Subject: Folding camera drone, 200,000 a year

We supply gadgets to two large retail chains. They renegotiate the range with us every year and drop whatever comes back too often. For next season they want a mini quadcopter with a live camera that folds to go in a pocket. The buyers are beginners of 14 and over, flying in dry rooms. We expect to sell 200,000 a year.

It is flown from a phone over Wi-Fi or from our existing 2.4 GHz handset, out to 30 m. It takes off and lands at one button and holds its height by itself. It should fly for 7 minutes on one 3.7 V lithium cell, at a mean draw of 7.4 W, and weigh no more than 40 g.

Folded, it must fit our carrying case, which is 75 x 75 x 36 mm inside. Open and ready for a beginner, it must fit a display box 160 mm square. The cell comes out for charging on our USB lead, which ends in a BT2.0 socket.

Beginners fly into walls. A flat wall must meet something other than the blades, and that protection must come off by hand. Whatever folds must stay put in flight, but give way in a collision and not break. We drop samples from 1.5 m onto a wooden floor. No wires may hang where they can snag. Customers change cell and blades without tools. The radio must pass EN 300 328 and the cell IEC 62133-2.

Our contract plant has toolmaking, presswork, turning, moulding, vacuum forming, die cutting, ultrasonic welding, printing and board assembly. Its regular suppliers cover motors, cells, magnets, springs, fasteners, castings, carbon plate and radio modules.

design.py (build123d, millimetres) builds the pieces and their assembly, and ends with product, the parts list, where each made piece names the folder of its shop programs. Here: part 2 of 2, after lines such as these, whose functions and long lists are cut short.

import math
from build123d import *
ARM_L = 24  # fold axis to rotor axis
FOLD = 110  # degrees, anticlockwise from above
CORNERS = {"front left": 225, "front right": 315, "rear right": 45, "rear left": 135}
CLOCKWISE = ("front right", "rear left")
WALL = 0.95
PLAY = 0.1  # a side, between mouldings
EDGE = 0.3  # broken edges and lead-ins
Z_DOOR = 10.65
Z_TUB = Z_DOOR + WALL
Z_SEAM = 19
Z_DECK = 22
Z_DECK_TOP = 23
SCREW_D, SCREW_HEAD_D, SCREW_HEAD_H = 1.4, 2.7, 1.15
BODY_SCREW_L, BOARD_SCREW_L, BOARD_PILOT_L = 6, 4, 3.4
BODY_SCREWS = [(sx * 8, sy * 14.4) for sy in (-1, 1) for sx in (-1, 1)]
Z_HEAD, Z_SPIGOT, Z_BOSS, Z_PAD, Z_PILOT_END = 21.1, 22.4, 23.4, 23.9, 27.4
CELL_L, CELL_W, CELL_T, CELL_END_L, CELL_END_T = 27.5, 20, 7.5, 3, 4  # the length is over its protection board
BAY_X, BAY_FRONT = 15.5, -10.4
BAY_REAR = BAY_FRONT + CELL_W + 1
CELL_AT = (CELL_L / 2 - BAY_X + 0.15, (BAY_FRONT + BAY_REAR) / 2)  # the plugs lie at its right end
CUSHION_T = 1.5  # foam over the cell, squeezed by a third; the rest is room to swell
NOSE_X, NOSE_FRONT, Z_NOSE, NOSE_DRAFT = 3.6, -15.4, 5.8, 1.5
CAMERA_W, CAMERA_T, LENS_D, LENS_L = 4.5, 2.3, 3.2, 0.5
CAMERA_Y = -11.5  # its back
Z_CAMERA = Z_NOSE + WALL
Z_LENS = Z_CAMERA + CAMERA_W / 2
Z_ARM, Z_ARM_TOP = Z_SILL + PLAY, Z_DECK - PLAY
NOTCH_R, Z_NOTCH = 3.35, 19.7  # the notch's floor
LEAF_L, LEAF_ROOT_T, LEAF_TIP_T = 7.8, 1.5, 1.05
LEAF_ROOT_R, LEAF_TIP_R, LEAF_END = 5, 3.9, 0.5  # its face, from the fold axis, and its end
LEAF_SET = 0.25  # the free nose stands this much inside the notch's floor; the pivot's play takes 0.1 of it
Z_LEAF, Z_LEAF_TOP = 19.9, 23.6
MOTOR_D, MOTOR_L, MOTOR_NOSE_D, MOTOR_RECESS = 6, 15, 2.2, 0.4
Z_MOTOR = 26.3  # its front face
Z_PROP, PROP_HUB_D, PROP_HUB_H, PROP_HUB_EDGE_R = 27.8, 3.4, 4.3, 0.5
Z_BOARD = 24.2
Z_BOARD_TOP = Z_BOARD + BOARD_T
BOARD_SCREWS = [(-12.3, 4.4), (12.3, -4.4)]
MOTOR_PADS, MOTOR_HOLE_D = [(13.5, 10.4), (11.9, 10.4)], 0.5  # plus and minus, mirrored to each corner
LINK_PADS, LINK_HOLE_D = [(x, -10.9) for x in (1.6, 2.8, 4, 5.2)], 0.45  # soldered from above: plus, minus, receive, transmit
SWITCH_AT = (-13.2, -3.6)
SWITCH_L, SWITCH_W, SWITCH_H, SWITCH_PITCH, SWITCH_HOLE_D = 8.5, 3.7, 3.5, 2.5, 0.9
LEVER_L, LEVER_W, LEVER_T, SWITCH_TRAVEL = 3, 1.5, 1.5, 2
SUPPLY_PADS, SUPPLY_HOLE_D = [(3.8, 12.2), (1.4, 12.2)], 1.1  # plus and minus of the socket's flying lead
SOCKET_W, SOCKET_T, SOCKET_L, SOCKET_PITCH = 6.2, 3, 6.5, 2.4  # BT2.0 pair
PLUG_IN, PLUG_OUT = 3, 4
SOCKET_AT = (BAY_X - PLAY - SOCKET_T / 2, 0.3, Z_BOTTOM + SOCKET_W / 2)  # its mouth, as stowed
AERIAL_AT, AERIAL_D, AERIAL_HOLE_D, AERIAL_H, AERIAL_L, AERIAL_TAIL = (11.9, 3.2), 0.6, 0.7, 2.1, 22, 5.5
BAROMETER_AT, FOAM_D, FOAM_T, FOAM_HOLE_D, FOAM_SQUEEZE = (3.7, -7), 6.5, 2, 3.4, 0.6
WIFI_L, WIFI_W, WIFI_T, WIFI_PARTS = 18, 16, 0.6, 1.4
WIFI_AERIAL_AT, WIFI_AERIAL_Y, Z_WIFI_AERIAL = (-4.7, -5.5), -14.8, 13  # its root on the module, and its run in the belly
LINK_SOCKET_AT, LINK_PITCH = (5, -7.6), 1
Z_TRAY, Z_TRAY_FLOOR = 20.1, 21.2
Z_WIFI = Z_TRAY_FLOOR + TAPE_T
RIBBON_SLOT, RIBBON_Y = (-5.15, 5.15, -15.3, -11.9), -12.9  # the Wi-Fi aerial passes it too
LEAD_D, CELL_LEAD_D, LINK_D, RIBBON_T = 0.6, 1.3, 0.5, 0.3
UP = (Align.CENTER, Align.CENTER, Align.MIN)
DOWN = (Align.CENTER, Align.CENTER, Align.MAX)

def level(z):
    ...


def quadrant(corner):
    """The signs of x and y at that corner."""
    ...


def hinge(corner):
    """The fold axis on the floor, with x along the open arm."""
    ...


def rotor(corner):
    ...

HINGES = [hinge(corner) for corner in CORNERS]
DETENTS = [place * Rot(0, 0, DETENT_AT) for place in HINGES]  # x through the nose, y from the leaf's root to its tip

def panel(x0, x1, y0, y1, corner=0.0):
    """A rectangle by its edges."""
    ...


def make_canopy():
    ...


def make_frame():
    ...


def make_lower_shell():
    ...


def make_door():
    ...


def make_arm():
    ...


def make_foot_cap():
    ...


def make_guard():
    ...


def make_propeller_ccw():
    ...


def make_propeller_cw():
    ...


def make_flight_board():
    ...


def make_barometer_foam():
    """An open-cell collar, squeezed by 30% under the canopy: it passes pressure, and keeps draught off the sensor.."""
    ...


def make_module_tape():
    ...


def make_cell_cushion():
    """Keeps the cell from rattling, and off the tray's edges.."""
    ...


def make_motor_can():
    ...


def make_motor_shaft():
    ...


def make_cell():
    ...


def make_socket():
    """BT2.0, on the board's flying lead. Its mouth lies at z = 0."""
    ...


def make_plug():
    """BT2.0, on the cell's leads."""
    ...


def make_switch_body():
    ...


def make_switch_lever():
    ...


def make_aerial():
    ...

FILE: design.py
def make_wifi_module():
    with BuildPart() as module:
        extrude(panel(-WIFI_L / 2, WIFI_L / 2, -WIFI_W / 2, WIFI_W / 2, 0.8), WIFI_T)
        for outline, height in ((panel(-7.5, 3, -3, 5), WIFI_PARTS),  # screened processor and radio
                                (panel(4, 8, -2.5, 1.5), 0.9),  # flash memory
                                (panel(-3.5, 2, -7.6, -5), WIFI_PARTS),  # ribbon socket
                                (panel(2.4, 7.5, -7.6, -5), WIFI_PARTS)):  # socket for supply and serial link
            extrude(level(WIFI_T) * outline, height)
    return module.part


def make_wifi_aerial():
    """The module's wire, a quarter wave: forward from under the board, down behind the front flank and across the belly."""
    (x, y), high = WIFI_AERIAL_AT, (Z_DECK_TOP + Z_BOARD) / 2
    with BuildPart() as aerial:
        with BuildLine():
            FilletPolyline((x, y, Z_WIFI + WIFI_T), (x, y, high), (x, WIFI_AERIAL_Y, high), (x, WIFI_AERIAL_Y, Z_WIFI_AERIAL),
                           (-x, WIFI_AERIAL_Y, Z_WIFI_AERIAL), radius=1)
        with BuildSketch(Plane((x, y, Z_WIFI + WIFI_T))):
            Circle(AERIAL_D / 2)
        sweep()
    return aerial.part


def make_camera():
    with BuildPart() as camera:
        extrude(panel(-CAMERA_W / 2, CAMERA_W / 2, -CAMERA_T, 0), CAMERA_W)
        with Locations(Location((0, -CAMERA_T, CAMERA_W / 2), (90, 0, 0))):
            Cylinder(LENS_D / 2, LENS_L, align=UP)
        with Locations(Location((0, -CAMERA_T - LENS_L, CAMERA_W / 2), (-90, 0, 0))):
            Cone(0.6, 0.3, 0.25, align=UP, mode=Mode.SUBTRACT)
    return camera.part


def tapping_screw(length):
    with BuildPart() as screw:
        with BuildSketch(Plane.XZ) as profile:
            Polygon((0, -length), (0.15, -length), (SCREW_D / 2, 1.1 - length), (SCREW_D / 2, 0), (SCREW_HEAD_D / 2, 0),
                    (SCREW_HEAD_D / 2, SCREW_HEAD_H), (0, SCREW_HEAD_H), align=None)
            fillet(profile.vertices().group_by(Axis.Y)[-1].sort_by(Axis.X)[-1], 0.5)
        revolve(axis=Axis.Z)
        with Locations((0, 0, SCREW_HEAD_H)):  # cross recess, size 00
            Box(1.5, 0.35, 0.6, align=DOWN, mode=Mode.SUBTRACT)
            Box(0.35, 1.5, 0.6, align=DOWN, mode=Mode.SUBTRACT)
    return screw.part


def make_body_screw():
    return tapping_screw(BODY_SCREW_L)


def make_board_screw():
    return tapping_screw(BOARD_SCREW_L)


if __name__ == "__main__":
    arm, cap, guard = make_arm(), make_foot_cap(), make_guard()
    can, shaft, cw, ccw = make_motor_can(), make_motor_shaft(), make_propeller_cw(), make_propeller_ccw()
    body_screw, board_screw = make_body_screw(), make_board_screw()
    right_hand = [rotor(c) for c in CORNERS if c in CLOCKWISE]
    left_hand = [rotor(c) for c in CORNERS if c not in CLOCKWISE]
    motor_at, prop_at = Pos(0, 0, Z_MOTOR), Pos(0, 0, Z_PROP) * Rot(0, 0, 90)
    switch_at = Pos(*SWITCH_AT, Z_BOARD) * Rot(0, 0, -90) * Rot(0, 180, 0)
    socket_at = Plane(SOCKET_AT, x_dir=(0, 0, 1), z_dir=(0, 1, 0)).location
    assembly = Compound(children=[
        Location() * make_lower_shell(),  # Lower shell-1
        Location() * make_frame(),  # Frame-1
        Location() * make_canopy(),  # Canopy-1
        Location() * make_door(),  # Battery door-1
        *[place * arm for place in HINGES],  # Arm
        *[rotor(c) * cap for c in CORNERS],  # Foot cap
        *[rotor(c) * guard for c in CORNERS],  # Guard
        *[place * motor_at * can for place in right_hand],  # Motor CW
        *[place * motor_at * can for place in left_hand],  # Motor CCW
        *[place * motor_at * shaft for place in right_hand],  # Motor shaft CW
        *[place * motor_at * shaft for place in left_hand],  # Motor shaft CCW
        *[place * prop_at * cw for place in right_hand],  # Propeller CW
        *[place * prop_at * ccw for place in left_hand],  # Propeller CCW
        Pos(0, 0, Z_BOARD) * make_flight_board(),  # Flight board-1
        switch_at * make_switch_body(),  # Switch-1
        switch_at * make_switch_lever(),  # Switch lever-1
        socket_at * make_socket(),  # Battery socket-1
        socket_at * make_plug(),  # Battery plug-1
        Pos(*AERIAL_AT, Z_BOARD_TOP) * make_aerial(),  # Aerial-1
        Pos(*BAROMETER_AT, Z_BOARD_TOP) * make_barometer_foam(),  # Barometer foam-1
        Pos(0, 0, Z_TRAY_FLOOR) * make_module_tape(),  # Module tape-1
        Pos(0, 0, Z_WIFI) * make_wifi_module(),  # WiFi module-1
        Location() * make_wifi_aerial(),  # WiFi aerial-1
        Pos(0, CAMERA_Y, Z_CAMERA) * make_camera(),  # Camera-1
        Pos(0, 0, Z_TRAY - CUSHION_T) * make_cell_cushion(),  # Cell cushion-1
        Pos(*CELL_AT, Z_TUB) * make_cell(),  # Cell-1
        *[Pos(x, y, Z_HEAD) * Rot(180, 0, 0) * body_screw for x, y in BODY_SCREWS],  # Body screw
        *[Pos(x, y, Z_BOARD_TOP) * board_screw for x, y in BOARD_SCREWS],  # Board screw
    ])

    def spot(place, *xyz):
        return [round(v, 3) for v in (place * Pos(*xyz)).position]

    def way(place, *xyz):
        return [round(v, 4) for v in ((place * Pos(*xyz)).position - place.position).normalized()]

    def motor_lead(corner, pole):
        """Down out of the motor, round in the cap, along the arm, up the fold axis and over to its pad."""
        place, link, side = hinge(corner), f"arm {corner}", (1, -1)[pole]
        signs = quadrant(corner)
        side *= -signs[0] * signs[1]
        y, bend, z_end = side * (LEAD_D / 2 + 0.02), 3 * LEAD_D + 0.1, Z_MOTOR - MOTOR_L + MOTOR_RECESS
        z_run, z_top = Z_ARM + 3.4, Z_BOARD_TOP + 1
        up, down, inward = way(place, 0, 0, 1), way(place, 0, 0, -1), way(place, -1, 0, 0)
        pad = [s * v for s, v in zip(signs, MOTOR_PADS[pole])]
        return {"d": LEAD_D, "finish": (("red pvc", "blue pvc") if corner in CLOCKWISE else ("white pvc", "black pvc"))[pole], "through": [
            [link, spot(place, ARM_L, 1.5 * y, z_end), down],
            [link, spot(place, ARM_L - bend, y, z_end - bend), inward],
            [link, spot(place, ARM_L - 2 * bend, y, z_end), up],
            [link, spot(place, ARM_L - 2 * bend, y, z_run - bend), up],
            [link, spot(place, ARM_L - 3 * bend, y, z_run), inward],
            [link, spot(place, bend, y, z_run), inward],
            [link, spot(place, 0, y, z_run + bend), up],
            ["body", spot(place, 0, y, z_top - bend), up],
            ["body", spot(place, -bend, y, z_top), inward],
            ["body", [*pad, Z_BOARD_TOP], way(Location(), -signs[0] * 0.5, -signs[1], -1)]]}

    def supply_lead(pole):
        """The socket's flying lead: down from the board, along behind the cell and round its corner. Let out, the socket hangs clear under the belly."""
        (x, y), z = SUPPLY_PADS[pole], SOCKET_AT[2] + (0.5 - pole) * SOCKET_PITCH
        bend, lane, end = (4 + pole) * CELL_LEAD_D, BAY_REAR + CELL_LEAD_D / 2 - PLAY, SOCKET_AT[1] + SOCKET_L
        return {"d": CELL_LEAD_D, "finish": ("red silicone", "black silicone")[pole], "through": [
            ["body", [x, y, Z_BOARD], [0, -0.25, -1]],
            ["body", [x + bend, lane, z], [1, 0, 0]],
            ["body", [SOCKET_AT[0] - lane + end, lane, z], [1, 0, 0]],
            ["body", [SOCKET_AT[0], end, z], [0, -1, 0]]]}

    def cell_lead(pole):
        """From the plug to the front end of the cell's protection board."""
        z, z_board = SOCKET_AT[2] + (0.5 - pole) * SOCKET_PITCH, Z_TUB + CELL_T / 2 + (0.5 - pole) * SOCKET_PITCH
        return {"d": CELL_LEAD_D, "finish": ("red silicone", "black silicone")[pole], "through": [
            ["body", [SOCKET_AT[0], SOCKET_AT[1] - PLUG_OUT, z], [0, -1, 0]],
            ["body", [CELL_AT[0] + CELL_L / 2, CELL_AT[1] - CELL_W / 2 + 1.5, z_board], [-0.7, -1, -0.6]]]}

    def leaf_box(place):
        ends = spot(place, NOTCH_R - LEAF_SET - 0.05, 0.05 - LEAF_L, Z_LEAF - 0.05), spot(place, LEAF_ROOT_R + LEAF_ROOT_T + 0.05, LEAF_END + 0.05, Z_LEAF_TOP + 0.05)
        return [list(map(min, *ends)), list(map(max, *ends))]

    def link_wire(k, colour):
        """Out of the module's plug, in a loop round the board's front edge, and down into its hole."""
        (x, y), bend, low = LINK_PADS[k], 3 * LINK_D + 0.2, Z_DECK_TOP + 0.45
        x_loop, y_loop = (LINK_PADS[0][0] + LINK_PADS[-1][0]) / 2 + (k - 1.5) * 0.9, y - bend - PLAY
        return {"d": LINK_D, "finish": f"{colour} pvc", "through": [
            ["body", [LINK_SOCKET_AT[0] + (k - 1.5) * LINK_PITCH, LINK_SOCKET_AT[1], low], [0, -1, 0]],
            ["body", [x_loop, y_loop, low], [0, -1, 0]],
            ["body", [x_loop, y_loop - bend, low + bend], [0, 0, 1]],
            ["body", [(x + x_loop) / 2, y_loop, low + 2 * bend], [(x - x_loop) / 3, 1, 0]],
            ["body", [x, y, Z_BOARD_TOP], [0, 0, -1]]]}

    numbers = {corner: k + 1 for k, corner in enumerate(CORNERS)}
    hands = {corner: f"{'CW' if corner in CLOCKWISE else 'CCW'}-{k // 2 + 1}" for k, corner in enumerate(CORNERS)}
    stowed = {corner: (FOLD - 45) * (1 if corner in CLOCKWISE else -1) for corner in CORNERS}
    ahead = {corner: list(CORNERS)[n % 4] for corner, n in numbers.items()}
    motors = {hand: f"coreless motor 6 x 15, shaft 1, 3.7 V, 0.6 A rated, 50000 rpm free, {turn}" for hand, turn in (("CW", "clockwise"), ("CCW", "anticlockwise"))}
    switch = "slide switch 8.5 x 3.7 x 3.5, 0.3 A, lever 3, travel 2, three bent pins at 2.5, trimmed"
    wifi = "Wi-Fi video module 2.4 GHz, 18 x 16, 3.7 V 0.7 W, with a wire aerial and a plug-in lead"
    black, grey = "#2b2c2f plastic", "#3d3f43 plastic"

    product = {
        "name": "Foldable mini quadcopter",
        "yearly": 200000,
        "pieces": {
            "Lower shell": {"folder": "lower_shell", "material": "ABS", "finish": black},
            "Frame": {"folder": "frame", "material": "ABS", "finish": black},
            "Canopy": {"folder": "canopy", "material": "ABS", "finish": "#e9e9ea plastic"},
            "Battery door": {"folder": "door", "material": "ABS", "finish": black},
            "Arm": {"folder": "arm", "material": "PA6", "finish": grey},
            "Foot cap": {"folder": "foot_cap", "material": "PA6", "finish": grey},
            "Guard": {"folder": "guard", "material": "PP", "finish": grey},
            "Propeller CW": {"folder": "propeller_cw", "material": "PA6", "finish": grey},
            "Propeller CCW": {"folder": "propeller_ccw", "material": "PA6", "finish": grey},
            "Flight board": {"folder": "flight_board", "material": "FR4", "finish": "green"},
            "Barometer foam": {"folder": "barometer_foam", "material": "foam", "finish": "dark grey foam"},
            "Module tape": {"folder": "module_tape", "material": "foam", "finish": "white foam"},
            "Cell cushion": {"folder": "cell_cushion", "material": "foam", "finish": "dark grey foam"},
            **{f"Motor {hand}": {"bought": name, "material": "steel, nickel plated", "finish": "nickel", "grams": 1.6} for hand, name in motors.items()},
            **{f"Motor shaft {hand}": {"bought": name, "material": "stainless steel", "finish": "steel", "grams": 0.1} for hand, name in motors.items()},
            "Switch": {"bought": switch, "material": "zinc steel", "finish": "zinc steel", "grams": 0.24},
            "Switch lever": {"bought": switch, "material": "pom", "finish": "black plastic", "grams": 0.04},
            "Battery socket": {"bought": "BT2.0 battery socket, 2 pins, 9 A continuous, 15 A peak, on a flying lead of AWG 24", "material": "nylon", "finish": "black plastic", "grams": 0.35},
            "Battery plug": {"bought": "BT2.0 battery plug, 2 pins, 9 A continuous, 15 A peak, on the cell's leads", "material": "nylon", "finish": "black plastic", "grams": 0.2},
            "Aerial": {"bought": "wire aerial 2.4 GHz, 0.6 over its sleeve", "material": "copper wire in pvc", "finish": "light grey plastic", "grams": 0.03},
            "WiFi module": {"bought": wifi, "material": "circuit board", "finish": "blue plastic", "grams": 1.3},
            "WiFi aerial": {"bought": wifi, "material": "copper wire in pvc", "finish": "black plastic", "grams": 0.03},
            "Camera": {"bought": "camera head 640 x 480, 4.5 x 4.5, with ribbon", "material": "plastic and glass", "finish": "black plastic", "grams": 0.2},
            "Cell": {"bought": "lithium polymer pouch cell 752025, 3.7 V, 300 mAh, 30 C, at most 28 x 20.5 x 7.8 over its protection board against short circuit, overcharge and deep discharge",
                     "material": "foil pouch, lithium polymer", "finish": "silver foil", "grams": 8.5},
            "Body screw": {"bought": f"TAPPING {SCREW_D}x{BODY_SCREW_L}"},
            "Board screw": {"bought": f"TAPPING {SCREW_D}x{BOARD_SCREW_L}"},
        },
        "bodies": {
            "body": ["Lower shell-1"],
            **{f"arm {c}": [f"Arm-{n}", f"Foot cap-{n}", f"Guard-{n}", f"Motor {hands[c]}"] for c, n in numbers.items()},
            **{f"rotor {c}": [f"Motor shaft {hand}", f"Propeller {hand}"] for c, hand in hands.items()},
            "lever": ["Switch lever-1"],
        },
        "joins": [
            *[[f"Motor {hands[c]}", f"Arm-{n}", "press"] for c, n in numbers.items()],
            *[[f"Foot cap-{n}", f"Arm-{n}", "snap"] for n in numbers.values()],
            *[[f"Guard-{n}", f"Foot cap-{n}", "snap"] for n in numbers.values()],
            *[[f"Propeller {hand}", f"Motor shaft {hand}", "press"] for hand in hands.values()],
            *[[part, "Flight board-1", "solder"] for part in ("Switch-1", "Aerial-1")],
            # Foam, tape and camera are self-adhesive; the plug holds by its contacts and pulls out for charging
            ["Barometer foam-1", "Flight board-1", "glue"],
            ["Module tape-1", "Frame-1", "glue"],
            ["Cell cushion-1", "Frame-1", "glue"],
            ["WiFi module-1", "Module tape-1", "glue"],
            ["WiFi aerial-1", "WiFi module-1", "solder"],
            ["Camera-1", "Lower shell-1", "glue"],
            ["Battery plug-1", "Battery socket-1", "press"],
            ["Battery door-1", "Lower shell-1", "snap"],
        ],
        # An open arm's detent lets go at 2.7 N on the rotor, eight times the craft's weight, and so spares the arm in a crash.
        "joints": [
            *[{"name": f"fold {c}", "type": "hinge", "on": "body", "moves": f"arm {c}", "at": spot(hinge(c), 0, 0, Z_SEAM), "axis": [0, 0, 1],
               "range": [0, FOLD], "holds_by": [f"detent {c}", f"Arm-{n}"], "after": {f"spin {c}": stowed[c], f"fold {ahead[c]}": 70}} for c, n in numbers.items()],
            *[{"name": f"spin {c}", "type": "hinge", "on": f"arm {c}", "moves": f"rotor {c}", "at": spot(rotor(c), 0, 0, Z_MOTOR),
               "axis": [0, 0, -1 if c in CLOCKWISE else 1]} for c in CORNERS],
            {"name": "power", "type": "slide", "on": "body", "moves": "lever", "at": spot(switch_at, 0, 0, SWITCH_W / 2), "axis": way(switch_at, 1, 0, 0),
             "range": [0, SWITCH_TRAVEL], "holds_by": ["Switch-1", "Switch lever-1"]},
        ],
        "stops": [{"joint": f"fold {c}", "at": angle, "between": [f"Arm-{n}", shell]} for c, n in numbers.items() for angle in (0, FOLD) for shell in ("Frame-1", "Lower shell-1")],
        # The leaf presses with 1.2 N in a notch and 4.8 N between them, at 27 MPa. With friction 0.3 it holds 65 N mm open and 30 N mm folded.
        "limbs": [{"name": f"detent {c}", "of": "Frame-1", "box": leaf_box(place), "at": spot(place, LEAF_ROOT_R + LEAF_ROOT_T / 2, -LEAF_L, (Z_LEAF + Z_LEAF_TOP) / 2),
                   "axis": [0, 0, -1], "range": [0, 6.2]} for c, place in zip(CORNERS, DETENTS)],
        "followers": [{"joint": f"detent {c}", "between": [f"detent {c}", f"Arm-{n}"], "toward": -1} for c, n in numbers.items()],
        "drives": [{"joint": f"spin {c}", "by": [f"Motor {hand}", f"Motor shaft {hand}"], "rated": 0.0004, "peak": 0.0014, "speed": 23000 * 6, "brake": False}
                   for c, hand in hands.items()],
        "tools": [{"on": "Camera-1", "at": [0, NOSE_FRONT, Z_LENS], "payload_kg": 0}],
        "balances": True,
        # Flight: it hovers at 17000 rpm, 0.4 N mm and 0.6 A a motor. Full throttle gives 23000 rpm, 0.75 N mm, 1.1 A and 15 g a rotor:
        #   1.7 times the weight, and 1.5 times with the cell at 3.3 V. Four fifths of the cell last 7 minutes at 2 A.
        # Supply rails
        #   VBAT  the cell, 3.7 V, 9 A: leads of AWG 24 and the BT2.0 pair, 9 A, to J1. Hover takes 2 A, full throttle 4.7 A, four stalled motors 8.3 A.
        #   VM    VBAT behind the master MOSFET Q5, which the slide switch SW1 works: off, it cuts the drives and all else.
        #   +2V8  from VM by the regulator U5, 40 mA, low enough to hold when the cell sags: controller U1, radio U2 with its aerial, gyro U3, barometer U4, lamps.
        # Loads
        #   Motors, 1.1 A each, 2 A stalled: VM and the low-side MOSFETs Q1 to Q4 with diodes D1 to D4; two 0.6 mm leads through each fold axis to M1 to M4.
        #     The controller reads each motor's back EMF between pulses through R16 to R19, and cuts the drives when one stands for half a second.
        #   Wi-Fi module, 0.2 A: VM, ground and a serial pair on four 0.5 mm wires from J2. The camera hangs on it by its ribbon.
        #   There are no brakes, encoders or fans. The cell's protection board stands in place of a fuse.
        "cables": [
            *[motor_lead(c, pole) for c in CORNERS for pole in (0, 1)],
            supply_lead(0), supply_lead(1), cell_lead(0), cell_lead(1),
            *[link_wire(k, colour) for k, colour in enumerate(("red", "black", "yellow", "white"))],
            {"d": RIBBON_T, "finish": "orange plastic", "through": [
                ["body", [0, RIBBON_Y, Z_CAMERA + CAMERA_W], [0, 0, 1]], ["body", [0, RIBBON_Y, Z_DECK], [0, 0, 1]],
                ["body", [0, RIBBON_Y + 1.25, Z_DECK + 1.25], [0, 1, 0]], ["body", [0, -7.6, Z_DECK + 1.25], [0, 1, 0]]]},
        ],
        "order": [
            {"put": ["Lower shell-1"]},
            {"put": ["Camera-1"], "from": [0, 0, 1], "travel": 20},
            *[step for c, n in numbers.items() for step in (
                {"group": f"arm {c}", "steps": [
                    {"put": [f"Arm-{n}"]},
                    {"put": [f"Motor {hands[c]}", f"Motor shaft {hands[c]}"], "from": [0, 0, -1], "travel": 18},
                    {"put": [f"Foot cap-{n}"], "from": [0, 0, -1], "travel": 14}]},
                {"put": [f"@arm {c}"], "from": [0, 0, 1], "travel": 25})],
            {"put": ["Frame-1"], "from": [0, 0, 1], "travel": 18},
            {"put": ["Module tape-1"], "from": [0, 0, 1], "travel": 12},
            {"put": ["WiFi module-1", "WiFi aerial-1"], "from": [0, 0, 1], "travel": 16},
            {"group": "board", "steps": [
                {"put": ["Flight board-1"]},
                {"put": ["Switch-1", "Switch lever-1"], "from": [0, 0, -1], "travel": 6},
                {"put": ["Aerial-1"], "from": [0, 0, 1], "travel": 6},
                {"put": ["Barometer foam-1"], "from": [0, 0, 1], "travel": 6}]},
            {"put": ["@board"], "from": [0, 0, 1], "travel": 16},
            {"put": ["Board screw-1", "Board screw-2"], "from": [0, 0, 1], "travel": 12},
            # The motors' leads and the module's wires are soldered here, all from above. The socket's lead came with the board. Cables take no step
            {"put": ["Canopy-1"], "from": [0, 0, 1], "travel": 12},
            {"put": [f"Body screw-{n}" for n in numbers.values()], "from": [0, 0, -1], "travel": 22},
            {"put": ["Cell cushion-1"], "from": [0, 0, -1], "travel": 16},
            {"group": "plugs", "steps": [{"put": ["Battery socket-1"]}, {"put": ["Battery plug-1"], "from": [0, -1, 0], "travel": 8}]},  # mated outside the bay
            {"put": ["@plugs"], "from": [0, 0, -1], "travel": 16},
            {"put": ["Cell-1"], "from": [0, 0, -1], "travel": 16},
            {"put": ["Battery door-1"], "turn": {"at": [0, BAY_FRONT - WALL, Z_DOOR + EDGE], "axis": [-1, 0, 0], "angle": 22}, "path": [[0, 2.5, -1], [0, 0, -16]]},
            {"put": [f"Propeller {hand}" for hand in hands.values()], "from": [0, 0, 1], "travel": 10},
            {"put": [f"Guard-{n}" for n in numbers.values()], "from": [0, 0, -1], "travel": 22},
        ],
        "show": [
            {"move": {f"spin {c}": stowed[c] for c in CORNERS}, "seconds": 0.4},
            {"move": {f"fold {c}": FOLD for c in CORNERS}, "seconds": 1.3},
            {"move": {f"fold {c}": 0 for c in CORNERS}, "seconds": 1.3},
            {"move": {"power": SWITCH_TRAVEL}, "light": True, "seconds": 0.4},
            {"move": {f"spin {c}": 2880 for c in CORNERS}, "seconds": 2.8, "steady": True},
        ],
        "spec": {"grams": 32, "size": [140, 140, 35], "volts": 3.7, "watts": 7.4, "run_hours": 0.12},
    }
